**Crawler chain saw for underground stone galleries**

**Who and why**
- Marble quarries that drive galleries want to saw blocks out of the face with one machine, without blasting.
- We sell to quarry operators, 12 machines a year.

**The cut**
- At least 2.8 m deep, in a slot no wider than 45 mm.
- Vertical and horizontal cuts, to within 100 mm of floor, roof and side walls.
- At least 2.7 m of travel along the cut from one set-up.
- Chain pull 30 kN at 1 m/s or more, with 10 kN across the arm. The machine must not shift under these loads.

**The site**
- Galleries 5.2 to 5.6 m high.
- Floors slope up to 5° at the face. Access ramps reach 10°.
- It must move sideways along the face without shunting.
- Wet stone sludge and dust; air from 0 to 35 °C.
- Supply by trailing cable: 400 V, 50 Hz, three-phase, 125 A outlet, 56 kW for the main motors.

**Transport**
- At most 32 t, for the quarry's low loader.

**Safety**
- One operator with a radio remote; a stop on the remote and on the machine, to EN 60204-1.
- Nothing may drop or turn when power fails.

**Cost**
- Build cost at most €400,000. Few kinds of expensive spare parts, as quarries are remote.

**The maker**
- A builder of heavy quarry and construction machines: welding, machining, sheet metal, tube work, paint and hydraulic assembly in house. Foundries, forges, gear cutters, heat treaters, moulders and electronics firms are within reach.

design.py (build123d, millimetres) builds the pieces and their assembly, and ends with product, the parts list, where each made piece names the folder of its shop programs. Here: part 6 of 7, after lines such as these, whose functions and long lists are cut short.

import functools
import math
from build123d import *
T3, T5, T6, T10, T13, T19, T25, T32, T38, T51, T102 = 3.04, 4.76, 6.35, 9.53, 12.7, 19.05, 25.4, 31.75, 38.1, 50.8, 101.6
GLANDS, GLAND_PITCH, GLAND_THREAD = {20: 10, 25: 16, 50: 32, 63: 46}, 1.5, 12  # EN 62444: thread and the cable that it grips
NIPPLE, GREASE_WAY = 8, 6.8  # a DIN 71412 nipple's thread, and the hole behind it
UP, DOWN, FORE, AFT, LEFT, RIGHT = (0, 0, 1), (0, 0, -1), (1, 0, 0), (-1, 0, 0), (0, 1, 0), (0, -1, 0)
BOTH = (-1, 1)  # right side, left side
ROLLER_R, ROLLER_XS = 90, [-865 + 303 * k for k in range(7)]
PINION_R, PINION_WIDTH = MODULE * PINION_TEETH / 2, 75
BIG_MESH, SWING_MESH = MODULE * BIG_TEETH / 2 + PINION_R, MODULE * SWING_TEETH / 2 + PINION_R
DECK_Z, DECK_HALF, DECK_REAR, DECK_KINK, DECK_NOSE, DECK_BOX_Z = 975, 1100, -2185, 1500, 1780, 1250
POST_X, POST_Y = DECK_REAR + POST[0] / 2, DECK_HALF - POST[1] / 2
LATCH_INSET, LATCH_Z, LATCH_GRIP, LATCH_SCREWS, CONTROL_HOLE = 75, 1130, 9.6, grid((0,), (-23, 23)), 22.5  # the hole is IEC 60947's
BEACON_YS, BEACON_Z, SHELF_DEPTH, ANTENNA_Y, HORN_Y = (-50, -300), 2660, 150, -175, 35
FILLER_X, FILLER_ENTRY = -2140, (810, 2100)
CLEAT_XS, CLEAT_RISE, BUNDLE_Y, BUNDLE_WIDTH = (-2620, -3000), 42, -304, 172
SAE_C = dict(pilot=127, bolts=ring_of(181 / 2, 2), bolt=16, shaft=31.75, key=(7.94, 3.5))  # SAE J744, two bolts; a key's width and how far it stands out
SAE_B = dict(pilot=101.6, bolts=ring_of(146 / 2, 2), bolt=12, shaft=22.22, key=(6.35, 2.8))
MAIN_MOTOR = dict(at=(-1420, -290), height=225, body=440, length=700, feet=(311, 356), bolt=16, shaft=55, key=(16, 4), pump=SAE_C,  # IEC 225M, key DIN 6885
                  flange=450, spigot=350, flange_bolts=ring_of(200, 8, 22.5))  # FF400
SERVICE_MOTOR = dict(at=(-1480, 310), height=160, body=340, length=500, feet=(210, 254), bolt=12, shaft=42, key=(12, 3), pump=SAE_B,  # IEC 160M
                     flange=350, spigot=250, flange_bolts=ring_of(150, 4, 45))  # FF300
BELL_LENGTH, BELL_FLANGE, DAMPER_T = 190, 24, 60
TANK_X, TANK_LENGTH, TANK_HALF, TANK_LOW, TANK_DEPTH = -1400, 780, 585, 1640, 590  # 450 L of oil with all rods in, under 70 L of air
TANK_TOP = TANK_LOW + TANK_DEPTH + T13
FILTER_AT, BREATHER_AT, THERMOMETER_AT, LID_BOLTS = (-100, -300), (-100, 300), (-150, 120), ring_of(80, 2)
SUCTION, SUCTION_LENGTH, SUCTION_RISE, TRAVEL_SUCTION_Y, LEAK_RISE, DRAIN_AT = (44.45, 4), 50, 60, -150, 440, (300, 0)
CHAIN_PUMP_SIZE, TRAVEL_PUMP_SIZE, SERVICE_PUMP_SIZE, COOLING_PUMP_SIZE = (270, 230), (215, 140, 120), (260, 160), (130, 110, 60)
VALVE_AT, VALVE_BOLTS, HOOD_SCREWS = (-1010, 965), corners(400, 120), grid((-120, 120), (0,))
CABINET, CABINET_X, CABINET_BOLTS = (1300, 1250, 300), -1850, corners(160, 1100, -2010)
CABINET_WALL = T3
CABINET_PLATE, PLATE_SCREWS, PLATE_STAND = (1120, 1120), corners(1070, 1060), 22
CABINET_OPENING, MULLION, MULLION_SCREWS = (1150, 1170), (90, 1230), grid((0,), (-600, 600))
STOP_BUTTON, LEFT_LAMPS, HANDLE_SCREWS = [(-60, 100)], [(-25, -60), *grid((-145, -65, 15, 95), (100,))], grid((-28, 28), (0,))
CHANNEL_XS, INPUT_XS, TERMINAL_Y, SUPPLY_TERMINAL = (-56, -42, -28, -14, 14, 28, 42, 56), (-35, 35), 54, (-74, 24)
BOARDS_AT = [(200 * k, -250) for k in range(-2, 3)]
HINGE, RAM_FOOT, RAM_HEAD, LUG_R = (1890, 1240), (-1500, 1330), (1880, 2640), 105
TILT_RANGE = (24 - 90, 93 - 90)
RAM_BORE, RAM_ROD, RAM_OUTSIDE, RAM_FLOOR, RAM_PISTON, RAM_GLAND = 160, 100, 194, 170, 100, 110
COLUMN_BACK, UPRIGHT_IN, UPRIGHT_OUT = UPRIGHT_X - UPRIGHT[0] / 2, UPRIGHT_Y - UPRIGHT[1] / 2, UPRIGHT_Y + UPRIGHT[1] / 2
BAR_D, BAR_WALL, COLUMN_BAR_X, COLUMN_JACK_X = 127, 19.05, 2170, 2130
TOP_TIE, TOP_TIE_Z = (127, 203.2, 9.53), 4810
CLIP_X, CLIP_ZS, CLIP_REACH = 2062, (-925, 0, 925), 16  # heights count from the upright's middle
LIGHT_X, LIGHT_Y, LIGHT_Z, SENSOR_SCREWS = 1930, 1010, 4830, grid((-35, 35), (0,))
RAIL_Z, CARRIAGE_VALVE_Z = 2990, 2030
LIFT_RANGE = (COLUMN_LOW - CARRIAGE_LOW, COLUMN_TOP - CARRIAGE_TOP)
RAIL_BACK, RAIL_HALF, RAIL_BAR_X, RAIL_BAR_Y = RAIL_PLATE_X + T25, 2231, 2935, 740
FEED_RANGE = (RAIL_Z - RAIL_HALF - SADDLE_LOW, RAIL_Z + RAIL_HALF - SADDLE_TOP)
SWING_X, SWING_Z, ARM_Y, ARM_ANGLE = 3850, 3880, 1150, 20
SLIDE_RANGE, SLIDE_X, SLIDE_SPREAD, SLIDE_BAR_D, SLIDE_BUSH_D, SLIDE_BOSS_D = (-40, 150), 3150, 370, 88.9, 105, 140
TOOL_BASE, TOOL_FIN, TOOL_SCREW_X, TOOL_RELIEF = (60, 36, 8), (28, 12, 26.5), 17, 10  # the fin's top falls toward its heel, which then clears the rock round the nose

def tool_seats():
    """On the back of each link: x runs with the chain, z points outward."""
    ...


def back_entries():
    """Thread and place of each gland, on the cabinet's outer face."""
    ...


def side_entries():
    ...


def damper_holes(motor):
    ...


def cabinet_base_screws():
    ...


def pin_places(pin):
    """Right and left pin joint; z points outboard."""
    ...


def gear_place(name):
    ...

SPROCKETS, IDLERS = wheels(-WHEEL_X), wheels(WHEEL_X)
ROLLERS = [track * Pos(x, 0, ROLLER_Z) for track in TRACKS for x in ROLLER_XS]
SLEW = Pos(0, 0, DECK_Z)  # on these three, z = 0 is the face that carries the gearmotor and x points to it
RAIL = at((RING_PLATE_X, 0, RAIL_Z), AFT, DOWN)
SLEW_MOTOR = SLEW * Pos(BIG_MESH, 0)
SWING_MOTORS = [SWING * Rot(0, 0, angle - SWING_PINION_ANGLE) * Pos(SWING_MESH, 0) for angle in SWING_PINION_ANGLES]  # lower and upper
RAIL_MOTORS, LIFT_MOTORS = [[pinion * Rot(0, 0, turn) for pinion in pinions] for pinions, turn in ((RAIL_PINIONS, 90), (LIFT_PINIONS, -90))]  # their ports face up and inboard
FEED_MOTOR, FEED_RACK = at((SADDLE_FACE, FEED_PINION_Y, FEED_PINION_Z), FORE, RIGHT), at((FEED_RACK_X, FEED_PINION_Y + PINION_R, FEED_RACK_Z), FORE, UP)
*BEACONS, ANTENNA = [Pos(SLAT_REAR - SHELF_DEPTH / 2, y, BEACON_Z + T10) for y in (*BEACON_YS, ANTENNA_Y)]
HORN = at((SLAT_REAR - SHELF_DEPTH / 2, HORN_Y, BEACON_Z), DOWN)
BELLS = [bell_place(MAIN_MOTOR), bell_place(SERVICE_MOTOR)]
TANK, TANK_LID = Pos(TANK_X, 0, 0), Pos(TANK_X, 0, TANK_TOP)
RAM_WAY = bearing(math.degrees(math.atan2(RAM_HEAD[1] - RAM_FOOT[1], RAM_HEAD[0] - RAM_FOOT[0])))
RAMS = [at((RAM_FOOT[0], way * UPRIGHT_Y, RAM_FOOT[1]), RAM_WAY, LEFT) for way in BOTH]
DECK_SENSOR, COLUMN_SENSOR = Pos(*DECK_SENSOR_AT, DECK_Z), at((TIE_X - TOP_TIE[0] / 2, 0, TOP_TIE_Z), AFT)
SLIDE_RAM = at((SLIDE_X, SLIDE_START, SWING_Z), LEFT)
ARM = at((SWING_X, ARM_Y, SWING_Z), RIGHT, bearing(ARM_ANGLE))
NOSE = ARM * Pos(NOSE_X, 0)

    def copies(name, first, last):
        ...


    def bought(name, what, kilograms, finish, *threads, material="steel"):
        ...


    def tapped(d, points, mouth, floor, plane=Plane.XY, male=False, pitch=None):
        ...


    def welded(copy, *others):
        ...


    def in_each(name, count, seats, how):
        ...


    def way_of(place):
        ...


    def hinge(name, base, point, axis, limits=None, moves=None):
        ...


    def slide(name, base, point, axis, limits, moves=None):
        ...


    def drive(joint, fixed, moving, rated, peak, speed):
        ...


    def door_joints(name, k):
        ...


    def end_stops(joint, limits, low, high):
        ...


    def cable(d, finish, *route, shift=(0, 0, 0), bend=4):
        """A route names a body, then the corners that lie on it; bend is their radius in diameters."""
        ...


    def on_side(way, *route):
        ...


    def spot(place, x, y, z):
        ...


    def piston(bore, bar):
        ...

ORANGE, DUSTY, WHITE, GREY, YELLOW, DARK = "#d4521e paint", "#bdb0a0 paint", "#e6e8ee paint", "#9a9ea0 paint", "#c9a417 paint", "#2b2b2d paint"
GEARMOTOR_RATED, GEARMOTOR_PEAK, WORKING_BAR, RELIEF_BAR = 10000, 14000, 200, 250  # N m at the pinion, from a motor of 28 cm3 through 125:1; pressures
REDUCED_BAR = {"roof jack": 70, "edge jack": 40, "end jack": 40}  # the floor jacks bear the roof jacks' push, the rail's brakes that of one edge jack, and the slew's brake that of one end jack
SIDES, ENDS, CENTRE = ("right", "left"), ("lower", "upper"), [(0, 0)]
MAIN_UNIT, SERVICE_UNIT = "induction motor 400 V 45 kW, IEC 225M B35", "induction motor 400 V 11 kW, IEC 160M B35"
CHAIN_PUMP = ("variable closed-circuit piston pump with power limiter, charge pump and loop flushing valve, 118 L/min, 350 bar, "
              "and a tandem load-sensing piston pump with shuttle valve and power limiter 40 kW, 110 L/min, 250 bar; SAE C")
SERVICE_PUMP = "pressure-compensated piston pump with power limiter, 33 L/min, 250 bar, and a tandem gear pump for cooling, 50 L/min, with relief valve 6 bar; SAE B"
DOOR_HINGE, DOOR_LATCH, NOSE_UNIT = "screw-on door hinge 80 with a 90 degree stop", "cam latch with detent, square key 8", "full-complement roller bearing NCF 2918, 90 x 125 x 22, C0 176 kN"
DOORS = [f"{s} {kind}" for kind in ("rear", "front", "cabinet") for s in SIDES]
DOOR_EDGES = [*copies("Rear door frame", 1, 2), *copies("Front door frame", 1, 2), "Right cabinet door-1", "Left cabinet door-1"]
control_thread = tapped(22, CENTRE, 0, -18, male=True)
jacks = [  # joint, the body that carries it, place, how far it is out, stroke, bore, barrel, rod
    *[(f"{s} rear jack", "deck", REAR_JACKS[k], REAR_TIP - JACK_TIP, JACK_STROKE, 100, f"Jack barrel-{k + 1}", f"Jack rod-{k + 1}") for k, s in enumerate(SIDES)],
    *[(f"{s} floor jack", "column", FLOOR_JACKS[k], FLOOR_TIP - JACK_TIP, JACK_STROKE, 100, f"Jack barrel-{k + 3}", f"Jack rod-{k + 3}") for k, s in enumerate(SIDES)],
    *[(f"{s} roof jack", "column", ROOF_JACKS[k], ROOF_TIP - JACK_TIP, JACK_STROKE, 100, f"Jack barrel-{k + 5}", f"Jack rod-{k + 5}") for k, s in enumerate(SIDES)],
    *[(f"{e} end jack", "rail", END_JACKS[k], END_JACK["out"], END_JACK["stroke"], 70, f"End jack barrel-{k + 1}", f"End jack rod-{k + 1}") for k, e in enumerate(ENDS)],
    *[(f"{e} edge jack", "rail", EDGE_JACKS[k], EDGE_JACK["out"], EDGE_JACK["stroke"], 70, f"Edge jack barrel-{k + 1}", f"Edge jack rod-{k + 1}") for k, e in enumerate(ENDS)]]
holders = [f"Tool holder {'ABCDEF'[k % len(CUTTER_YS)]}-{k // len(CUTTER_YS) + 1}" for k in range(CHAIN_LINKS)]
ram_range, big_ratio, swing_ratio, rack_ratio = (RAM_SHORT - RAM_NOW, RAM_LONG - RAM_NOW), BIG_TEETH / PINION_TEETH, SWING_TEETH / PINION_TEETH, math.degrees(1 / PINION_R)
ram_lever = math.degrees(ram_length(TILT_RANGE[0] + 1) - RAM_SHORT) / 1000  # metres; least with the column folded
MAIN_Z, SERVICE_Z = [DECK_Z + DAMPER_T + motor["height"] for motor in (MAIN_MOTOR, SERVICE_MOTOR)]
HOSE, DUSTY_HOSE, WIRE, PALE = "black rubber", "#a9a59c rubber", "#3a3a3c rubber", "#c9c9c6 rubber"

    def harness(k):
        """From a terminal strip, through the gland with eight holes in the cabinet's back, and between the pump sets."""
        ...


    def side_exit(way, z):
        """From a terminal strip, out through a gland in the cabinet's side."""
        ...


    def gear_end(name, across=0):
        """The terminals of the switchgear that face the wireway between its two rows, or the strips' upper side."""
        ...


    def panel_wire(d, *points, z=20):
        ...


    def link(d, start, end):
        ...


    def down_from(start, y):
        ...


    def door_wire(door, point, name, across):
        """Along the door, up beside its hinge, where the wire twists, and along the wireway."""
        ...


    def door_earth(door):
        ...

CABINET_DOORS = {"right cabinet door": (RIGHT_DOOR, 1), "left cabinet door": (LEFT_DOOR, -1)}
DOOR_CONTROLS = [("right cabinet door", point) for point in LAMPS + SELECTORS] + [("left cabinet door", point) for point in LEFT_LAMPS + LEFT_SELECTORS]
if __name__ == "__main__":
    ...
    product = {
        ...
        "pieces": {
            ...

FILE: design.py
            **bought("Main coupling", "jaw coupling, keyed bores 55 and 31.75", 7, "steel"),
            **bought("Service coupling", "jaw coupling, keyed bores 42 and 22.22", 7, "steel"),
            **bought("Service motor", SERVICE_UNIT, 103, "#39618f paint"),
            **bought("Main bell housing", "bell housing, FF400 to SAE C", 22, "aluminium", tapped(16, SAE_C["bolts"], BELL_LENGTH, BELL_LENGTH - 25),
                     tapped(16, MAIN_MOTOR["flange_bolts"], 0, BELL_FLANGE), material="aluminium"),
            **bought("Service bell housing", "bell housing, FF300 to SAE B", 9, "aluminium", tapped(12, SAE_B["bolts"], BELL_LENGTH, BELL_LENGTH - 25),
                     tapped(16, SERVICE_MOTOR["flange_bolts"], 0, BELL_FLANGE), material="aluminium"),
            **bought("Main damping rail", "rubber-metal damping rail for IEC 225", 7, DARK, tapped(16, damper_holes(MAIN_MOTOR), DAMPER_T, DAMPER_T - 25)),
            **bought("Service damping rail", "rubber-metal damping rail for IEC 160", 5.5, DARK, tapped(12, damper_holes(SERVICE_MOTOR), DAMPER_T, DAMPER_T - 25)),
            **bought("Chain pump", CHAIN_PUMP, 82, DARK),
            **bought("Chain pump shaft", CHAIN_PUMP, 1.4, "steel"),
            **bought("Service pump", SERVICE_PUMP, 35, DARK),
            **bought("Service pump shaft", SERVICE_PUMP, 1.4, "steel"),
            **bought("Return filter", "tank-top return filter, 10 micron", 6, "aluminium", material="aluminium"),
            **bought("Filler breather", "filler with breather and oil level sensor", 2, "aluminium", material="aluminium"),
            **bought("Oil temperature sensor", "Pt100 oil temperature sensor 24 V, CAN, M16 with bonded seal, stem 350", 0.25, "stainless steel", tapped(16, CENTRE, 0, -T13, male=True)),
            **bought("Oil cooler", "air-blast oil cooler, 0.2 kW/K at 25 L/min, to 120 L/min, with two inlets, cold bypass and fan 24 V 100 W", 22, DARK, material="aluminium"),
            **bought("Valve bank", "proportional valve bank, 6 closed-centre sections with pressure-reducing valves, a second inlet with load-sense port, drain gallery, coils 24 V 0.8 A", 36, "#55585c paint", tapped(10, HOOD_SCREWS, 150, 120)),
            **bought("Grease pump", "grease unit 30 L with motor 400 V 0.18 kW", 32, "#c8c8c4 paint"),
            **bought("Grease distributor", "progressive grease distributor, 6 outlets", 1, "zinc steel"),
            **bought("Tool box", "tool box 640 x 225", 2.2, "black plastic", material="PP"),
            **bought("Tool box lid", "tool box lid with handle", 1.5, "black plastic", material="PP"),
            **bought("Hinge base", DOOR_HINGE, 0.16, WHITE),
            **bought("Hinge leaf", DOOR_HINGE, 0.09, WHITE),
            **bought("Latch case", DOOR_LATCH, 0.13, "black paint", tapped(5, LATCH_SCREWS, 0, -8)),
            **bought("Latch cam", DOOR_LATCH, 0.06, "zinc steel"),
            **bought("Door gasket", "soft hollow EPDM foam seal frame, 8 x 6.4, closing force 0.1 N/mm", 0.04, "black rubber", material="foam"),
            **bought("Cable cleat", "rubber-lined cable clamp for a 44 tube and a 32 cable", 0.25, "zinc steel"),
            **bought("Cable clip", "rubber-lined P-clip for a 10 cable, M8", 0.015, "zinc steel"),
            **bought("Jack gauge", "pressure gauge 50, 250 bar, on a mounting block", 1.1, "zinc steel"),
            **bought("Hose clamp", "hose and cable clamp with rubber jaws and weld plate, 172 wide", 1.2, "zinc steel"),
            **bought("Head hose clamp", "hose and cable clamp with rubber jaws and weld plate, 104 wide", 1.4, "zinc steel"),
            **bought("Harness clamp", "cable clamp with rubber jaws on a weld-on post, 50 wide", 1.5, "zinc steel"),
            **bought("Nose bearing inner", NOSE_UNIT, 0.4, "steel"),
            **bought("Nose bearing outer", NOSE_UNIT, 0.44, "steel"),
            **bought("Nose seal", "PTFE-faced NBR face seal, 140 x 160 x 1.5", 0.01, "black rubber", material="rubber NBR"),
            **bought("Nose nipple", "drive-in flush grease nipple DIN 3405, 8", 0.002, "zinc steel"),
            **bought("Grease nipple", "grease nipple DIN 71412 M8", 0.005, "zinc steel", tapped(NIPPLE, CENTRE, 0, -6, male=True)),
            **bought("Shoe wiper", "NBR wiper strip, 5 x 4.75 x 195", 0.006, "black rubber", material="rubber NBR"),
            **bought("Cabinet", "steel switch enclosure 1300 x 1250 x 300 without doors, drilled and tapped to order", 100, GREY, tapped(8, PLATE_SCREWS, PLATE_STAND, 3),
                     tapped(5, cabinet_base_screws(), CABINET[2], CABINET[2] - 9), tapped(6, MULLION_SCREWS, CABINET[2] - T5, CABINET[2] - 19),
                     *[tapped(thread, CENTRE, 0, -GLAND_THREAD, Plane(place), pitch=GLAND_PITCH) for thread, place in back_entries() + side_entries()]),
            **{name: piece for thread, d in GLANDS.items() for name, piece in bought(
                f"Gland M{thread}", f"cable gland M{thread} x 1.5, insert for cables to {d} mm", thread / 500, "grey plastic", tapped(thread, CENTRE, 0, -GLAND_THREAD, male=True, pitch=GLAND_PITCH), material="PA6").items()},
            **bought("Isolator", "isolating moulded-case circuit breaker with shunt trip and extension shaft, 400 V 125 A", 2, "grey plastic", material="PC"),
            **bought("Isolator handle", "padlockable door-interlock rotary handle, IP66", 0.2, "red plastic", material="PC"),
            **bought("Antenna", "whip antenna 433 MHz with coax lead", 0.15, "black plastic", tapped(10, CENTRE, 0, 25), material="PC"),
            **bought("Horn", "warning horn 24 V 6 W", 0.5, "grey plastic", tapped(10, CENTRE, 0, 25), material="PC"),
            **bought("Earth fault relay", "earth fault and phase sequence relay 400 V, 300 mA, with ring core, feeder terminals 125 A, and trip, enabling and signal contacts", 1.2, "grey plastic", material="PC"),
            **bought("Main starter", "soft starter with contactor and overload, 400 V 45 kW", 6, "dark grey plastic", material="PC"),
            **bought("Service starter", "motor starter with breaker, contactor and overload, 400 V 11 kW", 1.5, "dark grey plastic", material="PC"),
            **bought("Grease starter", "motor starter with breaker, contactor and overload, 400 V 0.18 kW", 0.5, "dark grey plastic", material="PC"),
            **bought("Circuit breakers", "row of seven circuit breakers 24 V, 6 to 32 A", 0.8, "grey plastic", material="PC"),
            **bought("Valve contactor", "contactor 24 V 40 A with mirror contact", 0.5, "dark grey plastic", material="PC"),
            **bought("Earth bar", "earth terminal bar, 12 ways", 0.3, "brass", material="brass"),
            **bought("Power supply", "fused power supply 400 V to 24 V 40 A", 2.5, "aluminium", material="aluminium"),
            **bought("Safety relay", "two-channel safety relay 24 V with four enabling contacts and monitored reset", 0.45, "yellow plastic", material="PC"),
            **bought("PLC", "PLC 24 V with CAN, switch inputs, relay outputs and 40 PWM outputs", 1.5, "dark grey plastic", material="PC"),
            **bought("Radio receiver", "radio remote receiver 24 V with stop channel", 1, "yellow plastic", material="PC"),
            **bought("Radio remote", "radio remote control with two joysticks and stop button", 2.5, "yellow plastic", material="PC"),
            **bought("Terminal strip", "terminal blocks on a 35 mm rail, 60 ways", 1.2, "grey plastic", material="PA6"),
            **bought("Grommet", "rubber grommet for a 60 hole", 0.015, "black rubber", material="rubber"),
            **bought("Board spacer", "nylon spacer 6 x 3.2 x 8", 0.0002, "white plastic", material="PA6"),
            **bought("Pilot lamp", "pilot lamp 22 mm, LED 24 V 0.5 W", 0.03, "white plastic", control_thread, material="PC"),
            **bought("Selector switch", "selector switch 22 mm", 0.04, "black plastic", control_thread, material="PC"),
            **bought("Stop button", "emergency stop button 22 mm, two contacts", 0.07, "red plastic", control_thread, material="PC"),
            **bought("Control nut", "lock nut M22 x 1.5", 0.003, "black plastic", tapped(22, CENTRE, 0, 6), material="PA6"),
            **bought("Amber beacon", "flashing beacon 24 V 5 W", 0.5, "#e8a010 plastic", tapped(10, CENTRE, 0, 25), material="PC"),
            **bought("Red beacon", "red flashing beacon 24 V 5 W", 0.5, "#a01818 plastic", tapped(10, CENTRE, 0, 25), material="PC"),
            **bought("Work light", "LED work light 24 V 50 W", 1.5, "aluminium", tapped(10, CENTRE, 0, 25), material="aluminium"),
            **bought("Inclinometer", "two-axis inclinometer 24 V, CAN", 0.3, "aluminium", material="aluminium"),
            **bought("Cutting chain", "stone saw link chain, 74 pitch, 120 links", 68, "blackened steel",
                     [t for seat in tool_seats() for t in tapped(6, [(TOOL_SCREW_X, 0)], 0, -12, Plane(seat))]),
            "Cutter": {"bought": "diamond cutter on a carbide base, 8 x 8.1", "material": "steel", "finish": "blackened steel"},
            "Tool screw": {"bought": "ISO4017 M6x16"},
            "Drain plug": {"bought": "ISO4017 M16x20"},
            "Flush screw M6x16": {"bought": "ISO10642 M6x16"},
            "Flush screw M5x30": {"bought": "ISO10642 M5x30"},
            "Dowel": {"bought": "ISO2338 16x35"},
            "Nut M24": {"bought": "ISO4032 M24"},
            **{f"Bolt M{size}": {"bought": f"ISO4017 M{size}"} for size in ("6x10", "6x12", "6x16", "8x12", "8x16", "10x16", "10x20", "10x25", "10x30", "10x40", "10x60", "10x70", "10x200", "12x30",
                "12x35", "12x40", "12x45", "16x35", "16x40", "16x45", "16x50", "16x55", "16x90", "16x110", "20x50", "20x60", "20x70", "20x90", "20x110", "24x120", "24x140")},
            **{f"Cap screw M{size}": {"bought": f"ISO4762 M{size}"} for size in ("3x14", "5x10", "12x45", "16x80", "20x55", "20x300")},
        },
        "bodies": {
            "undercarriage": [],
            "right idler": ["Idler wheel-1"],
            "left idler": ["Idler wheel-2"],
            **{f"roller {k + 1}": [f"Roller shell-{k + 1}"] for k in range(len(ROLLERS))},
            "right track": ["Final drive hub-1", "Track sprocket-1", *copies("Bolt M16x55", 21, 30)],
            "left track": ["Final drive hub-2", "Track sprocket-2", *copies("Bolt M16x55", 31, 40)],
            "deck": ["Union spindle-1", "Big ring inner-1", "Deck floor-1", "Ring bed-1", "Deck wing-1", "Deck wing-2", *copies("Deck web", 1, 4), *copies("Fork boss", 1, 8), "Deck tie-1",
                "Deck tie-2", "Hose clamp-1", "Harness clamp-1", "Sill-1", "Right post-1", "Left post-1", "Post foot-1", "Post foot-2", "Post cap-1", "Post cap-2", "Lintel-1",
                "Lifting lug-1", "Lifting lug-2", "Rear filler-1", "Rear filler-2", "Remote shelf-1", "Remote rim-1", "Housing side-1", "Housing side-2", "Housing front-1", "Deck side-1",
                "Left deck side-1", "Deck top-1", "Deck top-2", "Cooler shelf-1", "Cooler shelf-2", *copies("Roof rail", 1, 6), "Boom plate-1", "Cable boom-1", "Boom cap-1", "Cable cleat-1",
                "Cable cleat-2", *copies("Grommet", 1, 5), *copies("Bolt M20x90", 1, 24), *copies("Bolt M10x60", 1, 3), "Gearmotor-1", *copies("Bolt M16x50", 57, 76), "Jack barrel-1",
                "Jack barrel-2", *copies("Pin", 1, 4), *copies("Pin washer", 1, 4), *copies("Bolt M16x40", 1, 8), "Main damping rail-1", "Main damping rail-2", "Service damping rail-1",
                "Service damping rail-2", *copies("Bolt M12x30", 13, 20), "Main motor-1", "Main bell housing-1", *copies("Bolt M12x35", 1, 4), "Chain pump-1", *copies("Bolt M12x40", 1, 2),
                "Service motor-1", "Service bell housing-1", "Service pump-1", "Tank shell-1", "Tank end-1", "Tank end-2", "Tank foot-1", "Tank foot-2", "Tank lid-1", "Suction stub-1",
                "Suction stub-2", "Drain boss-1", "Drain plug-1", "Return filter-1", "Filler breather-1", *copies("Bolt M10x20", 1, 6), *copies("Bolt M16x45", 1, 18), "Valve bank-1",
                "Valve bank-2", *copies("Bolt M10x30", 1, 8), "Oil cooler-1", "Oil cooler-2", *copies("Bolt M10x25", 1, 24), "Cabinet-1", *copies("Gland M25", 1, 4), "Gland M50-1",
                "Gland M50-2", "Gland M63-1", *copies("Gland M20", 1, 3), "Mounting plate-1", "Isolator-1", "Earth fault relay-1", "Main starter-1", "Service starter-1", "Power supply-1",
                "Safety relay-1", "PLC-1", "Radio receiver-1", "Grease starter-1", "Circuit breakers-1", "Valve contactor-1", "Earth bar-1", "Terminal strip-1", "Terminal strip-2",
                *copies("Cap screw M5x10", 1, 28), *copies("Cap screw M5x10", 65, 88), *copies("Board spacer", 1, 30), *copies("Driver board", 1, 5), *copies("Cap screw M3x14", 1, 30),
                *copies("Bolt M8x16", 1, 4), "Mullion-1", "Flush screw M6x16-1", "Flush screw M6x16-2", "Front hatch-1", *copies("Bolt M8x12", 1, 5), "Roof-1", "Roof stub-1", "Roof stub-2",
                "Stub cap-1", "Stub cap-2", "Roof hatch-1", *copies("Bolt M6x10", 1, 4), *copies("Hinge base", 1, 12), "Lower slat-1", *copies("Slat spacer", 1, 2), "Middle slat-1",
                "Upper slat-1", "Roof beam-1", "Beacon shelf-1", "Amber beacon-1", "Red beacon-1", *copies("Cap screw M20x300", 1, 4), "Radio remote-1", "Tool box-1", "Tool tray-1",
                "Grease pump-1", *copies("Bolt M10x16", 1, 4), "Tool box lid-1", *copies("Deck rib", 1, 4), *copies("Union bush", 1, 3), *copies("Dowel", 3, 6), "Inclinometer-1",
                "Bolt M6x12-1", "Bolt M6x12-2", *copies("Suction stub", 3, 6), "Antenna-1", "Horn-1", *copies("Hinge shim", 1, 4), "Pocket floor-1", "Rear pocket-1",
                "Data plate-1", "Data plate-2", *copies("Cap screw M5x10", 101, 108), "Counterweight-1", *copies("Side weight", 1, 2), *copies("Bolt M20x60", 5, 14), "Oil temperature sensor-1",
                *copies("Deck cradle", 1, 2), "Ring guard-1"],
            "slew pinion": ["Pinion-1"],
            "right rear jack": ["Jack rod-1", "Jack foot-1", "Shoulder screw-1"],
            "left rear jack": ["Jack rod-2", "Jack foot-2", "Shoulder screw-2"],
            "right barrel": ["Tilt barrel-1"],
            "left barrel": ["Tilt barrel-2"],
            "right rod": ["Tilt rod-1"],
            "left rod": ["Tilt rod-2"],
            "main pump": ["Main motor shaft-1", "Main coupling-1", "Chain pump shaft-1"],
            "service pump": ["Service motor shaft-1", "Service coupling-1", "Service pump shaft-1"],
            "right rear door": ["Rear door-1", "Vent grille-1", "Rear door frame-1", "Latch case-1", "Cap screw M5x10-29", "Cap screw M5x10-30", *copies("Cap screw M5x10", 33, 36),
                "Hinge leaf-1", "Hinge leaf-2", *copies("Cap screw M5x10", 91, 94)],
            "left rear door": ["Rear door-2", "Vent grille-2", "Rear door frame-2", "Latch case-2", "Cap screw M5x10-31", "Cap screw M5x10-32", *copies("Cap screw M5x10", 37, 40),
                "Hinge leaf-3", "Hinge leaf-4", *copies("Cap screw M5x10", 95, 98)],
            "right rear latch": ["Latch cam-1"],
            "left rear latch": ["Latch cam-2"],
            "right front door": ["Front door-1", "Front door frame-1", "Latch case-3", "Cap screw M5x10-41", "Cap screw M5x10-42", *copies("Cap screw M5x10", 45, 48), "Hinge leaf-5",
                "Hinge leaf-6", "Cap screw M5x10-99"],
            "left front door": ["Front door-2", "Front door frame-2", "Latch case-4", "Cap screw M5x10-43", "Cap screw M5x10-44", *copies("Cap screw M5x10", 49, 52), "Hinge leaf-7",
                "Hinge leaf-8", "Cap screw M5x10-100"],
            "right front latch": ["Latch cam-3"],
            "left front latch": ["Latch cam-4"],
            "right cabinet door": ["Right cabinet door-1", "Door gasket-1", *copies("Pilot lamp", 1, 9), *copies("Selector switch", 1, 3), "Stop button-1", *copies("Control nut", 1, 13),
                "Latch case-5", *copies("Cap screw M5x10", 53, 58), "Hinge leaf-9", "Hinge leaf-10", "Isolator handle-1", *copies("Cap screw M5x10", 89, 90)],
            "right cabinet latch": ["Latch cam-5"],
            "left cabinet door": ["Left cabinet door-1", "Door gasket-2", *copies("Pilot lamp", 10, 14), *copies("Selector switch", 4, 7), *copies("Control nut", 14, 22), "Latch case-6",
                *copies("Cap screw M5x10", 59, 64), "Hinge leaf-11", "Hinge leaf-12"],
            "left cabinet latch": ["Latch cam-6"],
            "column": ["Top tie-1", "Upright-1", "Upright-2", *copies("Column rung", 1, 5), "Hose clamp-2", "Chain anchor-1", "Column bar-1", "Column bar-2", *copies("Column end", 1, 4),
                *copies("Lift rack bar", 1, 18), "Hinge lug-1", "Hinge lug-2", "Eye boss-1", "Eye boss-2", *copies("Tilt lug", 1, 4), *copies("Fork boss", 9, 12), "Light bracket-1",
                "Light bracket-2", *copies("Bush", 1, 4), "Rack-1", "Rack-2", *copies("Cap screw M16x80", 1, 18), *copies("Jack barrel", 3, 6), *copies("Bolt M16x50", 77, 92), "Work light-1",
                "Work light-2", "Bolt M10x25-25", "Bolt M10x25-26", "Inclinometer-2", "Bolt M6x12-3", "Bolt M6x12-4", "Pin-5", "Pin-6", "Pin washer-5", "Pin washer-6", "Bolt M16x40-9",
                "Bolt M16x40-10", *copies("Bar shim", 1, 18), *copies("Bar seat", 1, 18), *copies("Cap screw M20x55", 1, 18), *copies("Grease nipple", 1, 2), *copies("Rung cap", 1, 10),
                *copies("Hinge pad", 1, 2), *copies("Jack gauge", 1, 4), *copies("Bolt M6x12", 5, 12), *copies("Cable clip", 1, 6), *copies("Bolt M8x12", 6, 11)],
            "right floor jack": ["Jack rod-3", "Jack foot-3", "Shoulder screw-3"],
            "left floor jack": ["Jack rod-4", "Jack foot-4", "Shoulder screw-4"],
            "right roof jack": ["Jack rod-5", "Jack foot-5", "Shoulder screw-5"],
            "left roof jack": ["Jack rod-6", "Jack foot-6", "Shoulder screw-6"],
            "carriage": [*copies("Guide shoe", 1, 16), *copies("Shoe shim", 1, 16), "Ring plate-1", "Ring bed-2", "Carriage web-1", "Carriage web-2", "Carriage plate-1", "Carriage side-1",
                "Carriage side-2", "Carriage lip-1", "Carriage lip-2", *copies("Carriage gusset", 1, 8), "Carriage anchor-1", *copies("Gearmotor", 2, 5), *copies("Bolt M16x50", 93, 140), "Valve bank-3",
                *copies("Bolt M10x30", 9, 12), "Big ring inner-2", *copies("Bolt M20x90", 25, 48), *copies("Bolt M20x50", 1, 16), *copies("Shoe wiper", 1, 32),
                *copies("Grease nipple", 3, 18), *copies("Dowel", 7, 10), *copies("Dowel", 13, 18), "Rail union spindle-1", *copies("Union bush", 4, 6), *copies("Bolt M10x60", 4, 6)],
            "right lift pinion": ["Pinion-2"],
            "left lift pinion": ["Pinion-3"],
            "rail": ["Rail plate-1", "Drum-2", "Ring seat-2", "Rail beam-1", "Rail beam-2", *copies("Rail rung", 1, 6), "Rail bar-1", "Rail bar-2", "Feed rack bar-1", "Rail end-1",
                "Rail end-2", "Jack plate-1", "Jack plate-2", "Rack-3", *copies("Cap screw M16x80", 19, 27), "End jack barrel-1", "End jack barrel-2", "Edge jack barrel-1",
                "Edge jack barrel-2", *copies("Bolt M16x45", 19, 34), "Big ring gear-2", *copies("Bolt M20x110", 25, 48), *copies("Bar shim", 19, 36), *copies("Bar seat", 19, 36),
                *copies("Cap screw M20x55", 19, 36), "Chain guide-1", "Chain anchor-2", "Rail union body-1", *copies("Bolt M12x45", 5, 8), *copies("Dowel", 11, 12)],
            "lower end jack": ["End jack rod-1", "Rail jack foot-1", "Cap screw M12x45-1"],
            "upper end jack": ["End jack rod-2", "Rail jack foot-2", "Cap screw M12x45-2"],
            "lower edge jack": ["Edge jack rod-1", "Rail jack foot-3", "Cap screw M12x45-3"],
            "upper edge jack": ["Edge jack rod-2", "Rail jack foot-4", "Cap screw M12x45-4"],
            "right rail pinion": ["Pinion-4"],
            "left rail pinion": ["Pinion-5"],
            "saddle": [*copies("Guide shoe", 17, 24), *copies("Shoe shim", 17, 24), "Saddle plate-1", "Saddle right side-1", "Saddle left side-1", "Saddle rib-1", "Saddle rib-2",
                "Slide bracket-1", "Head hose clamp-1", *copies("Bolt M20x50", 17, 20), *copies("Bolt M20x70", 1, 4), "Gearmotor-6", *copies("Bolt M16x50", 141, 152), "Slide barrel-1", "Slide bar-1", "Slide bar-2",
                *copies("Pin washer", 7, 10), *copies("Bolt M16x40", 11, 14), "Bolt M12x45-9", "Bolt M12x45-10", "Valve bank-4", *copies("Bolt M10x30", 13, 16), "Valve hood-1",
                "Hood post-1", "Hood post-2", "Hood top-1", "Bolt M10x200-1", "Bolt M10x200-2", *copies("Shoe wiper", 33, 48), *copies("Grease nipple", 19, 26), "Side rib-1", "Side rib-2", "Chain anchor-3",
                *copies("Dowel", 19, 20), *copies("Bolt M10x40", 1, 2)],
            "feed pinion": ["Pinion-6"],
            "head": ["Head back-1", "Head plate-1", "Swing bed-1", "Head shelf-1", "Head shelf-2", "Inner slide lug-1", "Outer slide lug-1", *copies("Slide boss", 1, 4),
                *copies("Slide bush", 1, 8), "Slide rod-1", "Bolt M20x70-5", "Swing ring inner-1", *copies("Bolt M16x90", 1, 16), "Gearmotor-7", "Gearmotor-8", "Chain motor-1",
                *copies("Bolt M16x50", 153, 188), *copies("Grease nipple", 27, 30), "Grease union stator-1", *copies("Union bush", 7, 9), *copies("Bolt M10x60", 7, 9), *copies("Dowel", 23, 28)],
            "arm": ["Arm holder-1", "Holder pad-1", "Tension block-1", "Nut M24-1", "Bolt M24x140-1", "Swing ring gear-1", *copies("Bolt M16x110", 1, 16), "Arm-1", "Thrust lug-1",
                "Arm guide-1", "Arm guide-2", *copies("Guide strip", 1, 16), "Nose hub-1", "Nose bearing inner-1", "Nose spacer-1", "Nose plate-1", "Nose plate-2",
                *copies("Flush screw M6x16", 3, 74), "Grease distributor-1", "Bolt M6x16-1", "Bolt M6x16-2", *copies("Clamp plate", 1, 4), *copies("Bolt M24x120", 1, 4), "Cutting chain-1",
                *copies("Tool holder A", 1, 20), *copies("Tool holder B", 1, 20), *copies("Tool holder C", 1, 20), *copies("Tool holder D", 1, 20), *copies("Tool holder E", 1, 20),
                *copies("Tool holder F", 1, 20), *copies("Cutter", 1, 120), *copies("Tool screw", 1, 120), *copies("Arm skin", 1, 2), *copies("Wear rail", 1, 8),
                *copies("Shoulder rail", 1, 2), *copies("Flush screw M5x30", 1, 32), *copies("Nose seal", 1, 2), *copies("Nose nipple", 1, 2), "Grease union rotor-1",
                *copies("Bolt M10x70", 1, 2), *copies("Dowel", 21, 22), *copies("Dowel", 29, 30)],
            "lower swing pinion": ["Pinion-7"],
            "upper swing pinion": ["Pinion-8"],
            "chain": ["Chain motor shaft-1", "Chain sprocket-1", *copies("Bolt M16x35", 1, 8)],
            "nose wheel": ["Nose bearing outer-1", "Nose wheel-1"],
        },
        "joins": [  # welds are MAG fillets; doors and hood are spot and stitch welded
            *welded("Cross beam-1", "Centre plate-1", "Track inner plate-1", "Track inner plate-2", "Belly plate-1"),
            *welded("Cross beam-2", "Centre plate-1", "Track inner plate-1", "Track inner plate-2", "Belly plate-1"),
            *welded("Centre plate-1", "Track inner plate-1", "Track inner plate-2", "Drum-1"),
            *welded("Track inner plate-1", "Motor guard-1", "Track top-1", "Bulkhead-1", "Roller bar-2", "Idler guide-2", "Idler guide-4", "Belly plate-1"),
            *welded("Track inner plate-2", "Motor guard-2", "Track top-2", "Bulkhead-2", "Roller bar-3", "Idler guide-5", "Idler guide-7", "Belly plate-1"),
            *welded("Track top-1", "Bulkhead-1"),
            *welded("Track top-2", "Bulkhead-2"),
            *welded("Bulkhead-1", "Track outer plate-1", "Track slope-1"),
            *welded("Bulkhead-2", "Track outer plate-2", "Track slope-2"),
            *welded("Track outer plate-1", "Roller bar-1", "Idler guide-1", "Idler guide-3"),
            *welded("Track outer plate-2", "Roller bar-4", "Idler guide-6", "Idler guide-8"),
            *welded("Drum-1", "Ring seat-1"),
            *[join for k in (1, 2) for join in (
                *welded(f"Motor guard-{k}", "Centre plate-1", f"Guard floor-{k}"), *welded(f"Guard floor-{k}", f"Track inner plate-{k}", "Belly plate-1"),
                *welded(f"Guard cheek-{k}", f"Motor guard-{k}", f"Guard floor-{k}", "Cross beam-1", "Belly plate-1"),
                *welded(f"Track slope-{k}", f"Track top-{k}", f"Track outer plate-{k}"), *welded(f"Idler cover-{k}", f"Track outer plate-{k}"))],
            *welded("Deck floor-1", "Ring bed-1", "Ring guard-1", "Deck wing-1", "Deck wing-2", *copies("Deck web", 1, 4), "Deck tie-1", "Deck tie-2", "Harness clamp-1", "Sill-1", "Rear filler-1",
                "Rear filler-2", "Housing front-1"),
            *welded("Deck wing-1", "Deck web-1", "Right post-1", "Housing side-1", "Housing front-1", "Deck side-1"),
            *welded("Deck wing-2", "Deck web-4", "Left post-1", "Housing side-2", "Housing front-1", "Left deck side-1"),
            *welded("Deck web-1", "Fork boss-1", "Fork boss-5", "Housing front-1", "Deck top-1"),
            *welded("Deck web-2", "Fork boss-2", "Fork boss-6", "Deck tie-1", "Deck tie-2", "Housing front-1"),
            *welded("Deck web-3", "Fork boss-4", "Fork boss-8", "Deck tie-1", "Deck tie-2", "Housing front-1"),
            *welded("Deck web-4", "Fork boss-3", "Fork boss-7", "Housing front-1", "Deck top-2"),
            *welded("Deck tie-1", "Hose clamp-1"),
            *[join for rib in copies("Deck rib", 1, 4) for join in welded(rib, "Deck floor-1", "Deck web-2", "Deck web-3")],
            *welded("Sill-1", "Right post-1", "Left post-1"),
            *welded("Right post-1", "Post foot-1", "Post cap-1", "Lintel-1", "Lifting lug-1", "Rear filler-1", "Boom plate-1"),
            *welded("Left post-1", "Post foot-2", "Post cap-2", "Lintel-1", "Lifting lug-2", "Rear filler-2"),
            *welded("Lintel-1", "Rear filler-1", "Rear filler-2"),
            *welded("Rear filler-2", "Remote shelf-1", "Remote rim-1"),
            *welded("Remote shelf-1", "Remote rim-1"),
            *welded("Rear filler-1", "Pocket floor-1", "Rear pocket-1"),
            *welded("Pocket floor-1", "Rear pocket-1"),
            *welded("Housing side-1", "Housing front-1", "Deck side-1", "Deck top-1", "Cooler shelf-1", *copies("Roof rail", 4, 6)),
            *welded("Housing side-2", "Housing front-1", "Left deck side-1", "Deck top-2", "Cooler shelf-2", *copies("Roof rail", 1, 3)),
            *welded("Housing front-1", "Deck side-1", "Left deck side-1", "Deck top-1", "Deck top-2"),
            *welded("Deck side-1", "Deck top-1"),
            *welded("Left deck side-1", "Deck top-2"),
            *welded("Deck cradle-1", "Deck side-1", "Deck web-1"),
            *welded("Deck cradle-2", "Left deck side-1", "Deck web-4"),
            *welded("Boom plate-1", "Cable boom-1"),
            *welded("Cable boom-1", "Boom cap-1"),
            *welded("Tank shell-1", "Tank end-1", "Tank end-2", "Tank lid-1", *copies("Suction stub", 1, 6), "Drain boss-1"),
            *welded("Tank end-1", "Tank foot-1", "Tank lid-1"),
            *welded("Tank end-2", "Tank foot-2", "Tank lid-1"),
            *welded("Roof-1", "Roof stub-1", "Roof stub-2"),
            *welded("Roof stub-1", "Stub cap-1"),
            *welded("Roof stub-2", "Stub cap-2"),
            *welded("Rear door-1", "Vent grille-1", "Rear door frame-1"),
            *welded("Rear door-2", "Vent grille-2", "Rear door frame-2"),
            *welded("Front door-1", "Front door frame-1"),
            *welded("Front door-2", "Front door frame-2"),
            *welded("Roof beam-1", "Beacon shelf-1"),
            *welded("Top tie-1", "Upright-1", "Upright-2"),
            *welded("Upright-1", *copies("Column rung", 1, 5), "Column end-1", "Column end-3", *copies("Lift rack bar", 1, 9), "Hinge lug-1", "Tilt lug-1", "Tilt lug-2", "Light bracket-1", "Hinge pad-1"),
            *welded("Upright-2", *copies("Column rung", 1, 5), "Column end-2", "Column end-4", *copies("Lift rack bar", 10, 18), "Hinge lug-2", "Tilt lug-3", "Tilt lug-4", "Light bracket-2", "Hinge pad-2"),
            *in_each("Rung cap", 1, 2 * copies("Column rung", 1, 5), "weld"),
            *welded("Column rung-2", "Hose clamp-2", "Chain anchor-1"),
            *welded("Hinge lug-1", "Eye boss-1"),
            *welded("Hinge lug-2", "Eye boss-2"),
            *welded("Tilt lug-1", "Fork boss-9"),
            *welded("Tilt lug-2", "Fork boss-10"),
            *welded("Tilt lug-3", "Fork boss-12"),
            *welded("Tilt lug-4", "Fork boss-11"),
            *welded("Ring plate-1", "Ring bed-2", "Carriage web-1", "Carriage web-2", *copies("Carriage gusset", 1, 8)),
            *welded("Carriage web-1", "Carriage plate-1", "Carriage gusset-1", "Carriage gusset-3", "Carriage gusset-5", "Carriage gusset-7"),
            *welded("Carriage web-2", "Carriage plate-1", "Carriage gusset-2", "Carriage gusset-4", "Carriage gusset-6", "Carriage gusset-8"),
            *welded("Carriage plate-1", "Carriage side-1", "Carriage side-2", *copies("Carriage gusset", 1, 8), "Carriage anchor-1"),
            *welded("Carriage side-1", "Carriage lip-1", "Carriage gusset-1", "Carriage gusset-3", "Carriage gusset-5", "Carriage gusset-7"),
            *welded("Carriage side-2", "Carriage lip-2", "Carriage gusset-2", "Carriage gusset-4", "Carriage gusset-6", "Carriage gusset-8"),
            *welded("Rail plate-1", "Drum-2", "Rail beam-1", "Rail beam-2", *copies("Rail rung", 2, 5), "Jack plate-1", "Jack plate-2"),
            *welded("Drum-2", "Ring seat-2"),
            *welded("Rail beam-1", *copies("Rail rung", 1, 6), "Rail end-1", "Rail end-2", "Jack plate-1", "Jack plate-2"),
            *welded("Rail beam-2", *copies("Rail rung", 1, 6), "Rail end-1", "Rail end-2", "Jack plate-1", "Jack plate-2"),
            *welded("Rail rung-1", "Feed rack bar-1", "Jack plate-1"),
            *welded("Rail rung-2", "Feed rack bar-1", "Jack plate-1"),
            *welded("Rail rung-3", "Feed rack bar-1", "Chain anchor-2"),
            *welded("Rail rung-4", "Feed rack bar-1"),
            *welded("Rail rung-5", "Feed rack bar-1", "Jack plate-2"),
            *welded("Rail rung-6", "Feed rack bar-1", "Jack plate-2"),
            *welded("Chain guide-1", "Rail end-1", *copies("Rail rung", 1, 3)),
            *welded("Feed rack bar-1", "Rail end-1", "Rail end-2"),
            *welded("Saddle plate-1", "Saddle right side-1", "Saddle left side-1", "Saddle rib-1", "Saddle rib-2", "Slide bracket-1", "Head hose clamp-1", "Chain anchor-3"),
            *welded("Saddle right side-1", "Saddle rib-1", "Saddle rib-2", "Side rib-1", "Side rib-2"),
            *welded("Saddle left side-1", "Saddle rib-1", "Saddle rib-2"),
            *welded("Saddle rib-1", "Slide bracket-1"),
            *welded("Saddle rib-2", "Slide bracket-1"),
            *welded("Head back-1", "Head plate-1", "Head shelf-1", "Head shelf-2", "Inner slide lug-1", "Outer slide lug-1"),
            *welded("Head plate-1", "Swing bed-1", "Head shelf-1", "Head shelf-2"),
            *welded("Inner slide lug-1", "Slide boss-1", "Slide boss-2"),
            *welded("Outer slide lug-1", "Slide boss-3", "Slide boss-4"),
            *welded("Arm holder-1", "Holder pad-1", "Tension block-1"),
            *welded("Valve hood-1", "Hood post-1", "Hood post-2", "Hood top-1"),
            *welded("Arm-1", "Thrust lug-1", "Arm skin-1", "Arm skin-2"),
            *welded("Arm skin-1", "Arm guide-1", "Arm guide-2"),
            *in_each("Bush", 2, copies("Eye boss", 1, 2), "press"),
            *in_each("Slide bush", 2, copies("Slide boss", 1, 4), "press"),
            *in_each("Union bush", 3, ["Deck floor-1", "Ring plate-1", "Head plate-1"], "press"),
            *in_each("Dowel", 2, ["Ring seat-1", "Ring bed-1", "Deck floor-1", *["Carriage plate-1"] * 2, "Ring seat-2", "Ring bed-2", *["Ring plate-1"] * 2, "Saddle plate-1", "Arm holder-1",
                "Swing bed-1", *["Head plate-1"] * 2, "Arm-1"], "press"),
            *in_each("Nose nipple", 1, copies("Nose plate", 1, 2), "press"),
            *in_each("Nose seal", 1, copies("Nose plate", 1, 2), "glue"),
            *in_each("Shoe wiper", 2, copies("Guide shoe", 1, 24), "glue"),
            ["Nose bearing inner-1", "Nose hub-1", "press"], ["Nose bearing outer-1", "Nose wheel-1", "press"],
            *[[f"Cutter-{k + 1}", holder, "solder"] for k, holder in enumerate(holders)],  # silver brazed by induction
            ["Door gasket-1", "Right cabinet door-1", "glue"], ["Door gasket-2", "Left cabinet door-1", "glue"],

            *[[f"Cable cleat-{k + 1}", "Cable boom-1", "clamp"] for k in range(len(CLEAT_XS))],
            ["Radio remote-1", "Remote shelf-1", "rests"],
            ["Tool box lid-1", "Tool box-1", "rests"],  # it is hinged, and two toggles hold it shut
        ],
        "joints": [
            *[hinge(f"{s} track", "undercarriage", place.position, LEFT) for s, place in zip(SIDES, SPROCKETS)],
            *[hinge(f"{s} idler", "undercarriage", place.position, LEFT) for s, place in zip(SIDES, IDLERS)],
            *[hinge(f"roller {k + 1}", "undercarriage", place.position, LEFT) for k, place in enumerate(ROLLERS)],
            # With its oil, raised and slewed, it tips over the rollers' outer edge at 13 degrees, at 8.5 with the column leaning and all at the top, and backward at 10 with the column folded and all at the top.
            # The PLC lets the column lean forward only on its floor jacks, and past 3 degrees on the deck's inclinometer it stops slew and travel until the column is folded, and travel until carriage and head are down too.
            # Lowered, the lift's energy chain hangs within reach of the tracks' corners, and so does the foot of a column that leans forward. The PLC frees the slew only with the jacks in, no forward lean
            # and the carriage 700 or more above its bottom stop; it lets the carriage lower, or the column lean, only with the body within 10 degrees of along or across the tracks.
            hinge("slew", "undercarriage", SLEW.position, UP, (-180, 180), "deck"),
            *[hinge(name, "deck", place.position, FORE) for name, place in zip(("main pump", "service pump"), BELLS)],
            hinge("slew pinion", "deck", SLEW_MOTOR.position, UP),
            *[joint for k, name in enumerate(DOORS) for joint in door_joints(name, k)],
            hinge("tilt", "deck", (HINGE[0], 0, HINGE[1]), LEFT, TILT_RANGE, "column"),
            *[hinge(f"{s} barrel", "deck", place.position, LEFT) for s, place in zip(SIDES, RAMS)],
            *[slide(f"{s} rod", f"{s} barrel", place.position, RAM_WAY, ram_range) for s, place in zip(SIDES, RAMS)],
            slide("lift", "column", (COLUMN_BAR_X, 0, RAIL_Z), UP, LIFT_RANGE, "carriage"),
            *[hinge(f"{s} lift pinion", "carriage", place.position, FORE) for s, place in zip(SIDES, LIFT_MOTORS)],
            hinge("rail", "carriage", RAIL.position, FORE, (-90, 180)),  # laid flat the arm's nose sinks 33: the column is set back by 0.6 degrees for such cuts
            *[hinge(f"{s} rail pinion", "carriage", place.position, FORE) for s, place in zip(SIDES, RAIL_MOTORS)],
            slide("feed", "rail", (RAIL_BAR_X, 0, SWING_Z), UP, FEED_RANGE, "saddle"),
            hinge("feed pinion", "saddle", FEED_MOTOR.position, FORE),
            slide("slide", "saddle", SLIDE_RAM.position, LEFT, SLIDE_RANGE, "head"),
                hinge("swing", "head", ARM.position, RIGHT, (-140, 180), "arm"),  # further down and back the nose would meet the track; the PLC narrows the range where track or floor is nearer
            *[hinge(f"{e} swing pinion", "head", place.position, RIGHT) for e, place in zip(ENDS, SWING_MOTORS)],
            hinge("chain", "head", ARM.position, RIGHT),
            hinge("nose wheel", "arm", NOSE.position, RIGHT),
            *[{**slide(name, base, place.position, way_of(place), (-out, stroke - out)), "holds_by": pair} for name, base, place, out, stroke, _, *pair in jacks],  # the barrel's double check valve locks the rod both ways
        ],
        "loops": [{"between": [f"{s} rod", "column"], "at": tuple(place.position), "axis": LEFT} for s, place in zip(SIDES, pin_places(RAM_HEAD))],
        "stops": [
            *end_stops("lift", LIFT_RANGE, ["Carriage plate-1", "Column end-1"], ["Carriage plate-1", "Column end-3"]),
            *end_stops("feed", FEED_RANGE, ["Saddle plate-1", "Rail end-1"], ["Saddle plate-1", "Rail end-2"]),
            *end_stops("slide", SLIDE_RANGE, ["Slide boss-1", "Slide bracket-1"], ["Slide boss-3", "Saddle left side-1"]),
            *end_stops("tilt", TILT_RANGE, *[["Tilt rod-1", "Tilt barrel-1"]] * 2),
            *[{"joint": f"{name} door", "at": 90, "between": [edge, f"Hinge base-{2 * k + 1}"]} for k, (name, edge) in enumerate(zip(DOORS, DOOR_EDGES))],
            *[stop for name, _, _, out, stroke, _, *pair in jacks for stop in end_stops(name, (-out, stroke - out), pair, pair)],
        ],
        "couples": [
            *[{"follows": f"{s} idler", "drive": f"{s} track", "between": [f"Idler wheel-{k + 1}", f"Track sprocket-{k + 1}"], "belt": f"Track chain-{k + 1}"} for k, s in enumerate(SIDES)],
            *[{"follows": f"roller {k + 1}", "drive": f"{SIDES[s]} track", "between": [f"Roller shell-{k + 1}", f"Track sprocket-{s + 1}"], "belt": f"Track chain-{s + 1}"}
              for k in range(len(ROLLERS)) for s in [k // len(ROLLER_XS)]],
            {"follows": "slew pinion", "drive": "slew", "ratio": big_ratio, "between": ["Pinion-1", "Big ring gear-1"]},
            *[{"follows": f"{s} lift pinion", "drive": "lift", "ratio": -way * rack_ratio, "between": [f"Pinion-{k + 2}", f"Rack-{k + 1}"]} for k, (s, way) in enumerate(zip(SIDES, BOTH))],
            *[{"follows": f"{s} rail pinion", "drive": "rail", "ratio": -big_ratio, "between": [f"Pinion-{k + 4}", "Big ring gear-2"]} for k, s in enumerate(SIDES)],
            {"follows": "feed pinion", "drive": "feed", "ratio": -rack_ratio, "between": ["Pinion-6", "Rack-3"]},
            *[{"follows": f"{e} swing pinion", "drive": "swing", "ratio": -swing_ratio, "between": [f"Pinion-{k + 7}", "Swing ring gear-1"]} for k, e in enumerate(ENDS)],
            {"follows": "nose wheel", "drive": "chain", "between": ["Nose wheel-1", "Chain sprocket-1"], "belt": "Cutting chain-1"},
        ],
        "drives": [  # a cylinder's brake is its load-holding or check valve
            *[drive(f"{s} track", f"Final drive case-{k + 1}", f"Final drive hub-{k + 1}", 18000, 24000, 50) for k, s in enumerate(SIDES)],
            drive("slew", "Gearmotor-1", "Pinion-1", GEARMOTOR_RATED * big_ratio, GEARMOTOR_PEAK * big_ratio, 6),
            drive("tilt", "Tilt barrel-1", "Tilt rod-1", 2 * piston(RAM_BORE, WORKING_BAR) * ram_lever, 2 * piston(RAM_BORE, RELIEF_BAR) * ram_lever, 0.6),
            drive("lift", "Gearmotor-2", "Pinion-2", 2000 * GEARMOTOR_RATED / PINION_R, 2000 * GEARMOTOR_PEAK / PINION_R, 25),
            drive("rail", "Gearmotor-4", "Pinion-4", 2 * GEARMOTOR_RATED * big_ratio, 2 * GEARMOTOR_PEAK * big_ratio, 3),
            drive("feed", "Gearmotor-6", "Pinion-6", 1000 * GEARMOTOR_RATED / PINION_R, 1000 * GEARMOTOR_PEAK / PINION_R, 25),
            drive("slide", "Slide barrel-1", "Slide rod-1", piston(80, WORKING_BAR) - piston(50, WORKING_BAR), piston(80, RELIEF_BAR) - piston(50, RELIEF_BAR), 10),
            drive("swing", "Gearmotor-7", "Pinion-7", 2 * GEARMOTOR_RATED * swing_ratio, 2 * GEARMOTOR_PEAK * swing_ratio, 3),
            drive("chain", "Chain motor-1", "Chain motor shaft-1", 5700, 7500, 360),
            *[drive(name, barrel, rod, piston(bore, bar), piston(bore, bar * RELIEF_BAR / WORKING_BAR), 20)
              for name, _, _, _, _, bore, barrel, rod in jacks for bar in [REDUCED_BAR.get(name.partition(" ")[2], WORKING_BAR)]],
        ],
        "tools": [{"on": "Arm-1", "at": tuple(NOSE.position), "payload_kg": 0}],
        # 400 V 3~ 105 A: trailing cable > Isolator (125 A breaker) > ring core of the Earth fault relay > Main starter (45 kW, 82 A), Service starter (11 kW, 22 A), Grease starter (0.18 kW) and Power supply.
        #   On an earth fault the relay fires the Isolator's shunt trip. A wrong or lost phase opens its contact in the Safety relay's input, so that no motor starts. It reports both to the PLC.
        # Earth: the trailing cable's earth core > Earth bar > cabinet, both doors, deck frame, and each motor by a core of its cable.
        # 24 V 40 A: Power supply > Circuit breakers > PLC, Radio receiver, Safety relay, fans (8 A), lights and beacons (5 A), sensors; Valve contactor > five Driver boards (8 x 0.8 A, fuse 10 A).
        # 39 of the boards' 40 channels each switch both leads of a coil: right deck bank 10 (track, both tilt cylinders as one, three jacks), left deck bank 10 (track, slew, three jacks),
        #   carriage bank 10 (lift, rail, two end jacks, both edge jacks as one), head bank 7 (feed, its pressure, slide, swing), chain pump's stroke 2. Each brake is spring-applied, and its motor's own line pressure opens it.
        # CAN and switch inputs of the PLC < absolute encoders of the gearmotors, tilt and slide transducers, an Inclinometer on deck and column, all ten jacks' pressure switches, oil level and temperature,
        #   in the harnesses beside the hoses. A jack stops when its switch reports that it bears. Antenna > coax > Radio receiver.
        # What lies beyond the rail's ring takes 24 of its slip ring's 30 ways: coils 14, CAN with its 24 V 4, pressure switches 4, screen and earth.
        # Stop button and Radio receiver > both channels of the Safety relay, which drops all three starters and the Valve contactor: pumps stop, valves centre, brakes close, jacks stay locked.
        #   Each starter's coil needs a relay output of the PLC as well. A Selector switch or the radio starts and stops each motor alone, the pumps 5 s apart; a reset starts nothing without a fresh command.
        #   The PLC drops the Valve contactor too when an axis moves without a command.
        # Oil: tank > Service pump (33 L/min at constant pressure) > valve banks > coolers > Return filter. The Chain pump (118 L/min) drives the Chain motor in a closed circuit.
        #   While the chain stands, its load-sensing tandem gives the two track sections what they ask and no more, up to 110 L/min and 40 kW. The other cases drain through the banks' galleries to the tank.
        # Heat: the flushing valve passes 25 L/min out of the chain's circuit through the pump's case to the tank. The Service pump's gear pump sends 50 L/min from the tank through both coolers
        #   and the filter all the time: they shed the 11 kW of a full cut at 28 K over the air. The PLC runs the fans from 40 degrees C, and stops the chain at 75, or when the service motor stands.
        #   The PLC sets the feed's pressure to what weight and friction take at the rail's angle, and 12 kN more: a pinched blade stalls the feed before the swing yields.
        # The chain's two hoses are compact spiral hose, DN19 for 350 bar, with a least bend radius of 120.
        # Oil lines are steel pipe where they lie fixed and hose where they flex; they and the cables are drawn without their fittings and plugs
        "cables": [
            # supply and motors
            cable(32, PALE, "undercarriage", (-4700, -1000, 16), (-3900, -1000, 16), "deck", (-3450, -990, 1300), (-3220, -POST_Y, 2630), (-2480, -POST_Y, 2632), (-2360, -810, 2632), (-2360, -810, 2100), (-1950, -810, 2100),
                  (-1950, -560, 2100), (-1950, -480, 2170), (-1950, -440, 2054), bend=6),
            cable(32, WIRE, "deck", (-1990, -420, 1570), (-1990, -420, 1470), (-1720, -420, 1470), (-1600, -290, MAIN_Z + 220), (-1510, -290, MAIN_Z + 220), bend=3),
            cable(16, WIRE, "deck", (-1930, -220, 1610), (-1930, -220, 1470), (-1740, -220, 1470), (-1680, 310, SERVICE_Z + 205), (-1570, 310, SERVICE_Z + 175)),
            # in the cabinet
            *[link(d, gear_end(a, u), gear_end(b, v)) for d, a, u, b, v in (
                (20, "isolator", -45, "earth_relay", 30), (20, "earth_relay", 0, "main_starter", -40), (12, "earth_relay", -25, "service_starter", -20), (8, "earth_relay", -40, "power_supply", 50),
                (6, "earth_relay", -12, "grease_starter", 14), (10, "power_supply", -30, "breakers", 45), (5, "breakers", -30, "safety_relay", 18), (6, "breakers", -45, "plc", 120),
                (10, "breakers", 28, "valve_contactor", 18), (5, "safety_relay", -3, "valve_contactor", 0), (5, "plc", 60, "grease_starter", -14), (5, "safety_relay", -18, "plc", 90), (5, "safety_relay", -10, "receiver", 60),
                (5, "plc", -100, "receiver", -40), (5, "plc", 140, "valve_contactor", -9), (5, "safety_relay", 6, "main_starter", 40), (5, "safety_relay", 12, "service_starter", 25),
                (5, "earth_relay", 46, "isolator", -63), (5, "earth_relay", -47, "safety_relay", 38), (5, "earth_relay", 15, "plc", 130),
                (5, "plc", 75, "main_starter", 60), (5, "plc", 45, "service_starter", 38), (5, "safety_relay", 28, "grease_starter", 0))],
            panel_wire(10, *down_from(gear_end("isolator", 45), 20), (gear_end("earth_bar", -45)[0], 20), gear_end("earth_bar", -45)),
            panel_wire(10, gear_end("earth_bar", 45), (gear_end("earth_bar", 45)[0], -10), (250, -60), (CABINET[0] / 2 - CABINET_WALL, -60)),
            *[door_earth(door) for door in CABINET_DOORS],
            cable(10, WIRE, "deck", (CABINET_X, 300, 1060), (CABINET_X + 80, 300, 1060), (CABINET_X + 80, 300, DECK_Z)),
            *[panel_wire(6, *down_from(gear_end("valve_contactor", -18), -170), (x - 95, -170), (x - 95, y + SUPPLY_TERMINAL[1]), (x + SUPPLY_TERMINAL[0], y + SUPPLY_TERMINAL[1])) for x, y in BOARDS_AT],
            *[panel_wire(6, *down_from(gear_end("plc", x / 10 + u / 4), -180), (x + u, -180), (x + u, y + TERMINAL_Y)) for x, y in BOARDS_AT for u in INPUT_XS],
            *[panel_wire(4, (x + u, y - TERMINAL_Y), (x + u, -330), (strip, -380), (strip, gear_end("left_strip")[1])) for x, y in BOARDS_AT for u in CHANNEL_XS for strip in [math.copysign(85, x + u) + 0.9 * (x + u)]],
            *[panel_wire(10, *down_from(gear_end(name, 10), -345), (gear_end(strip)[0], -345), gear_end(strip), z=30)
              for name, strips in (("plc", SIDES), ("breakers", SIDES), ("grease_starter", SIDES[1:])) for strip in [f"{s}_strip" for s in strips]],
            *[door_wire(door, point, "plc", 9 * k - 100) for k, (door, point) in enumerate(DOOR_CONTROLS)],
            door_wire("right cabinet door", STOP_BUTTON[0], "safety_relay", 0),
            # from the terminal strips: grease unit, pump valves, deck inclinometer, slew encoder, oil level and temperature, deck valves, fans, beacons, horn, lights, column inclinometer
            cable(10, WIRE, *harness(0), (-200, 560, 1230), (200, 560, 1373), (200, 680, 1373)),
            cable(10, WIRE, *harness(5)[:-1], (-950, 10, 1300), (-740, -100, MAIN_Z + 140), (-740, -245, MAIN_Z + 140)),
            cable(6, WIRE, *harness(3)[:-1], (-760, 30, 1235), (-700, 110, 1100), spot(DECK_SENSOR, 0, 0, 110), spot(DECK_SENSOR, 0, 0, 40)),
            cable(10, WIRE, *harness(6), (-200, 0, 1300), (380, 0, 1300), (400, 0, 1480), (BIG_MESH, 0, 1480), spot(SLEW_MOTOR, 0, 0, 420)),
            cable(6, WIRE, *harness(2)[:3], (-1730, 0, 1215), (-1730, 60, 1550), (-1830, 60, 1600), (-1830, 60, TANK_TOP + 137), spot(TANK_LID, *BREATHER_AT, 137), spot(TANK_LID, *BREATHER_AT, 70)),
            cable(5, WIRE, "deck", (-1900, 90, 1150), (-1915, 2, 1200), (-1775, 2, 1200), (-1775, THERMOMETER_AT[1], 1500), (-1830, THERMOMETER_AT[1], 1600), (-1830, THERMOMETER_AT[1], TANK_TOP + 112),
                  spot(TANK_LID, *THERMOMETER_AT, 112), spot(TANK_LID, *THERMOMETER_AT, 60)),
            *[cable(16, WIRE, *side_exit(way, 1230)[:-1], *on_side(way, (-1950, 760, 1230), (-1900, 900, 1260), (-1750, 930, 1245), (-1255, 930, 1245), (-1255, 930, 1080), (-1180, 930, 1040)), bend=3) for way in BOTH],
            *[cable(10, WIRE, *side_exit(way, 2020), *on_side(way, (-1850, 898, 2124), (-1742, 898, 2124))) for way in BOTH],
            *[cable(7, WIRE, *side_exit(1, 2100), (-2194, *FILLER_ENTRY), (-2194, FILLER_ENTRY[0], 2640), (-2194, 220, 2640), (-2345, 130, 2640), (-2345, y + 60, 2640), (-2350, y, 2690), (-2298, y, 2690), shift=(0, 0, 4 * way))
              for way, y in zip(BOTH, BEACON_YS)],
            cable(5, WIRE, *side_exit(1, 2100), (-2200, *FILLER_ENTRY), (-2200, FILLER_ENTRY[0], 2595), spot(HORN, 40, -150, 65), spot(HORN, 20, -40, 65), shift=(0, 5, 0)),
            cable(6, WIRE, "deck", spot(gear_place("receiver"), -80, 80, 30), (-1907, 430, 1870), (-1930, 540, 1870), (-1950, 580, 1940), (-1950, 795, 1940), (-1990, 795, 2100), (-2208, 795, 2100), (-2208, 795, 2625),
                  (-2208, 200, 2625), (-2330, 120, 2640), (-2330, ANTENNA_Y, 2640), spot(ANTENNA, -90, 0, 20), spot(ANTENNA, -18, 0, 20)),  # the antenna's coax
            *[cable(10, WIRE, *harness(2 - way), *on_side(way, (-200, 520, 1225), (1400, 560, 1230), (1700, 560, 1260), "column", (1880, 560, 1480), (1970, 620, 1485), (1970, y + 10, 1485), (x, y, 1520),
                                                          (x, y, 4780), (1880, LIGHT_Y - 60, 4815), (1810, LIGHT_Y, 4850), (1810, LIGHT_Y, 4940), (1875, LIGHT_Y, 4940)))
              for way in BOTH for x, y in [(CLIP_X - CLIP_REACH, UPRIGHT_OUT + 7)]],
            cable(8, WIRE, *harness(7), (-200, 500, 1225), (1400, 540, 1230), (1700, 540, 1260), "column", (1880, 540, 1480), (1880, 540, 4600), (1940, 0, TOP_TIE_Z), spot(COLUMN_SENSOR, 0, 0, 40)),
            # power pack
            cable(45, HOSE, "deck", (-960, -290, TANK_LOW + SUCTION_RISE), (-700, -290, TANK_LOW + SUCTION_RISE), (-700, -290, MAIN_Z + 165), bend=3),
            cable(45, HOSE, "deck", (-960, 310, TANK_LOW + SUCTION_RISE), (-720, 310, TANK_LOW + SUCTION_RISE), (-890, 310, 1450), (-890, 310, SERVICE_Z + 130), bend=3),
            cable(45, HOSE, "deck", (-960, TRAVEL_SUCTION_Y, TANK_LOW + SUCTION_RISE), (-740, TRAVEL_SUCTION_Y, TANK_LOW + SUCTION_RISE), (-450, -290, TANK_LOW + SUCTION_RISE), (-450, -290, MAIN_Z + TRAVEL_PUMP_SIZE[2]), bend=3),
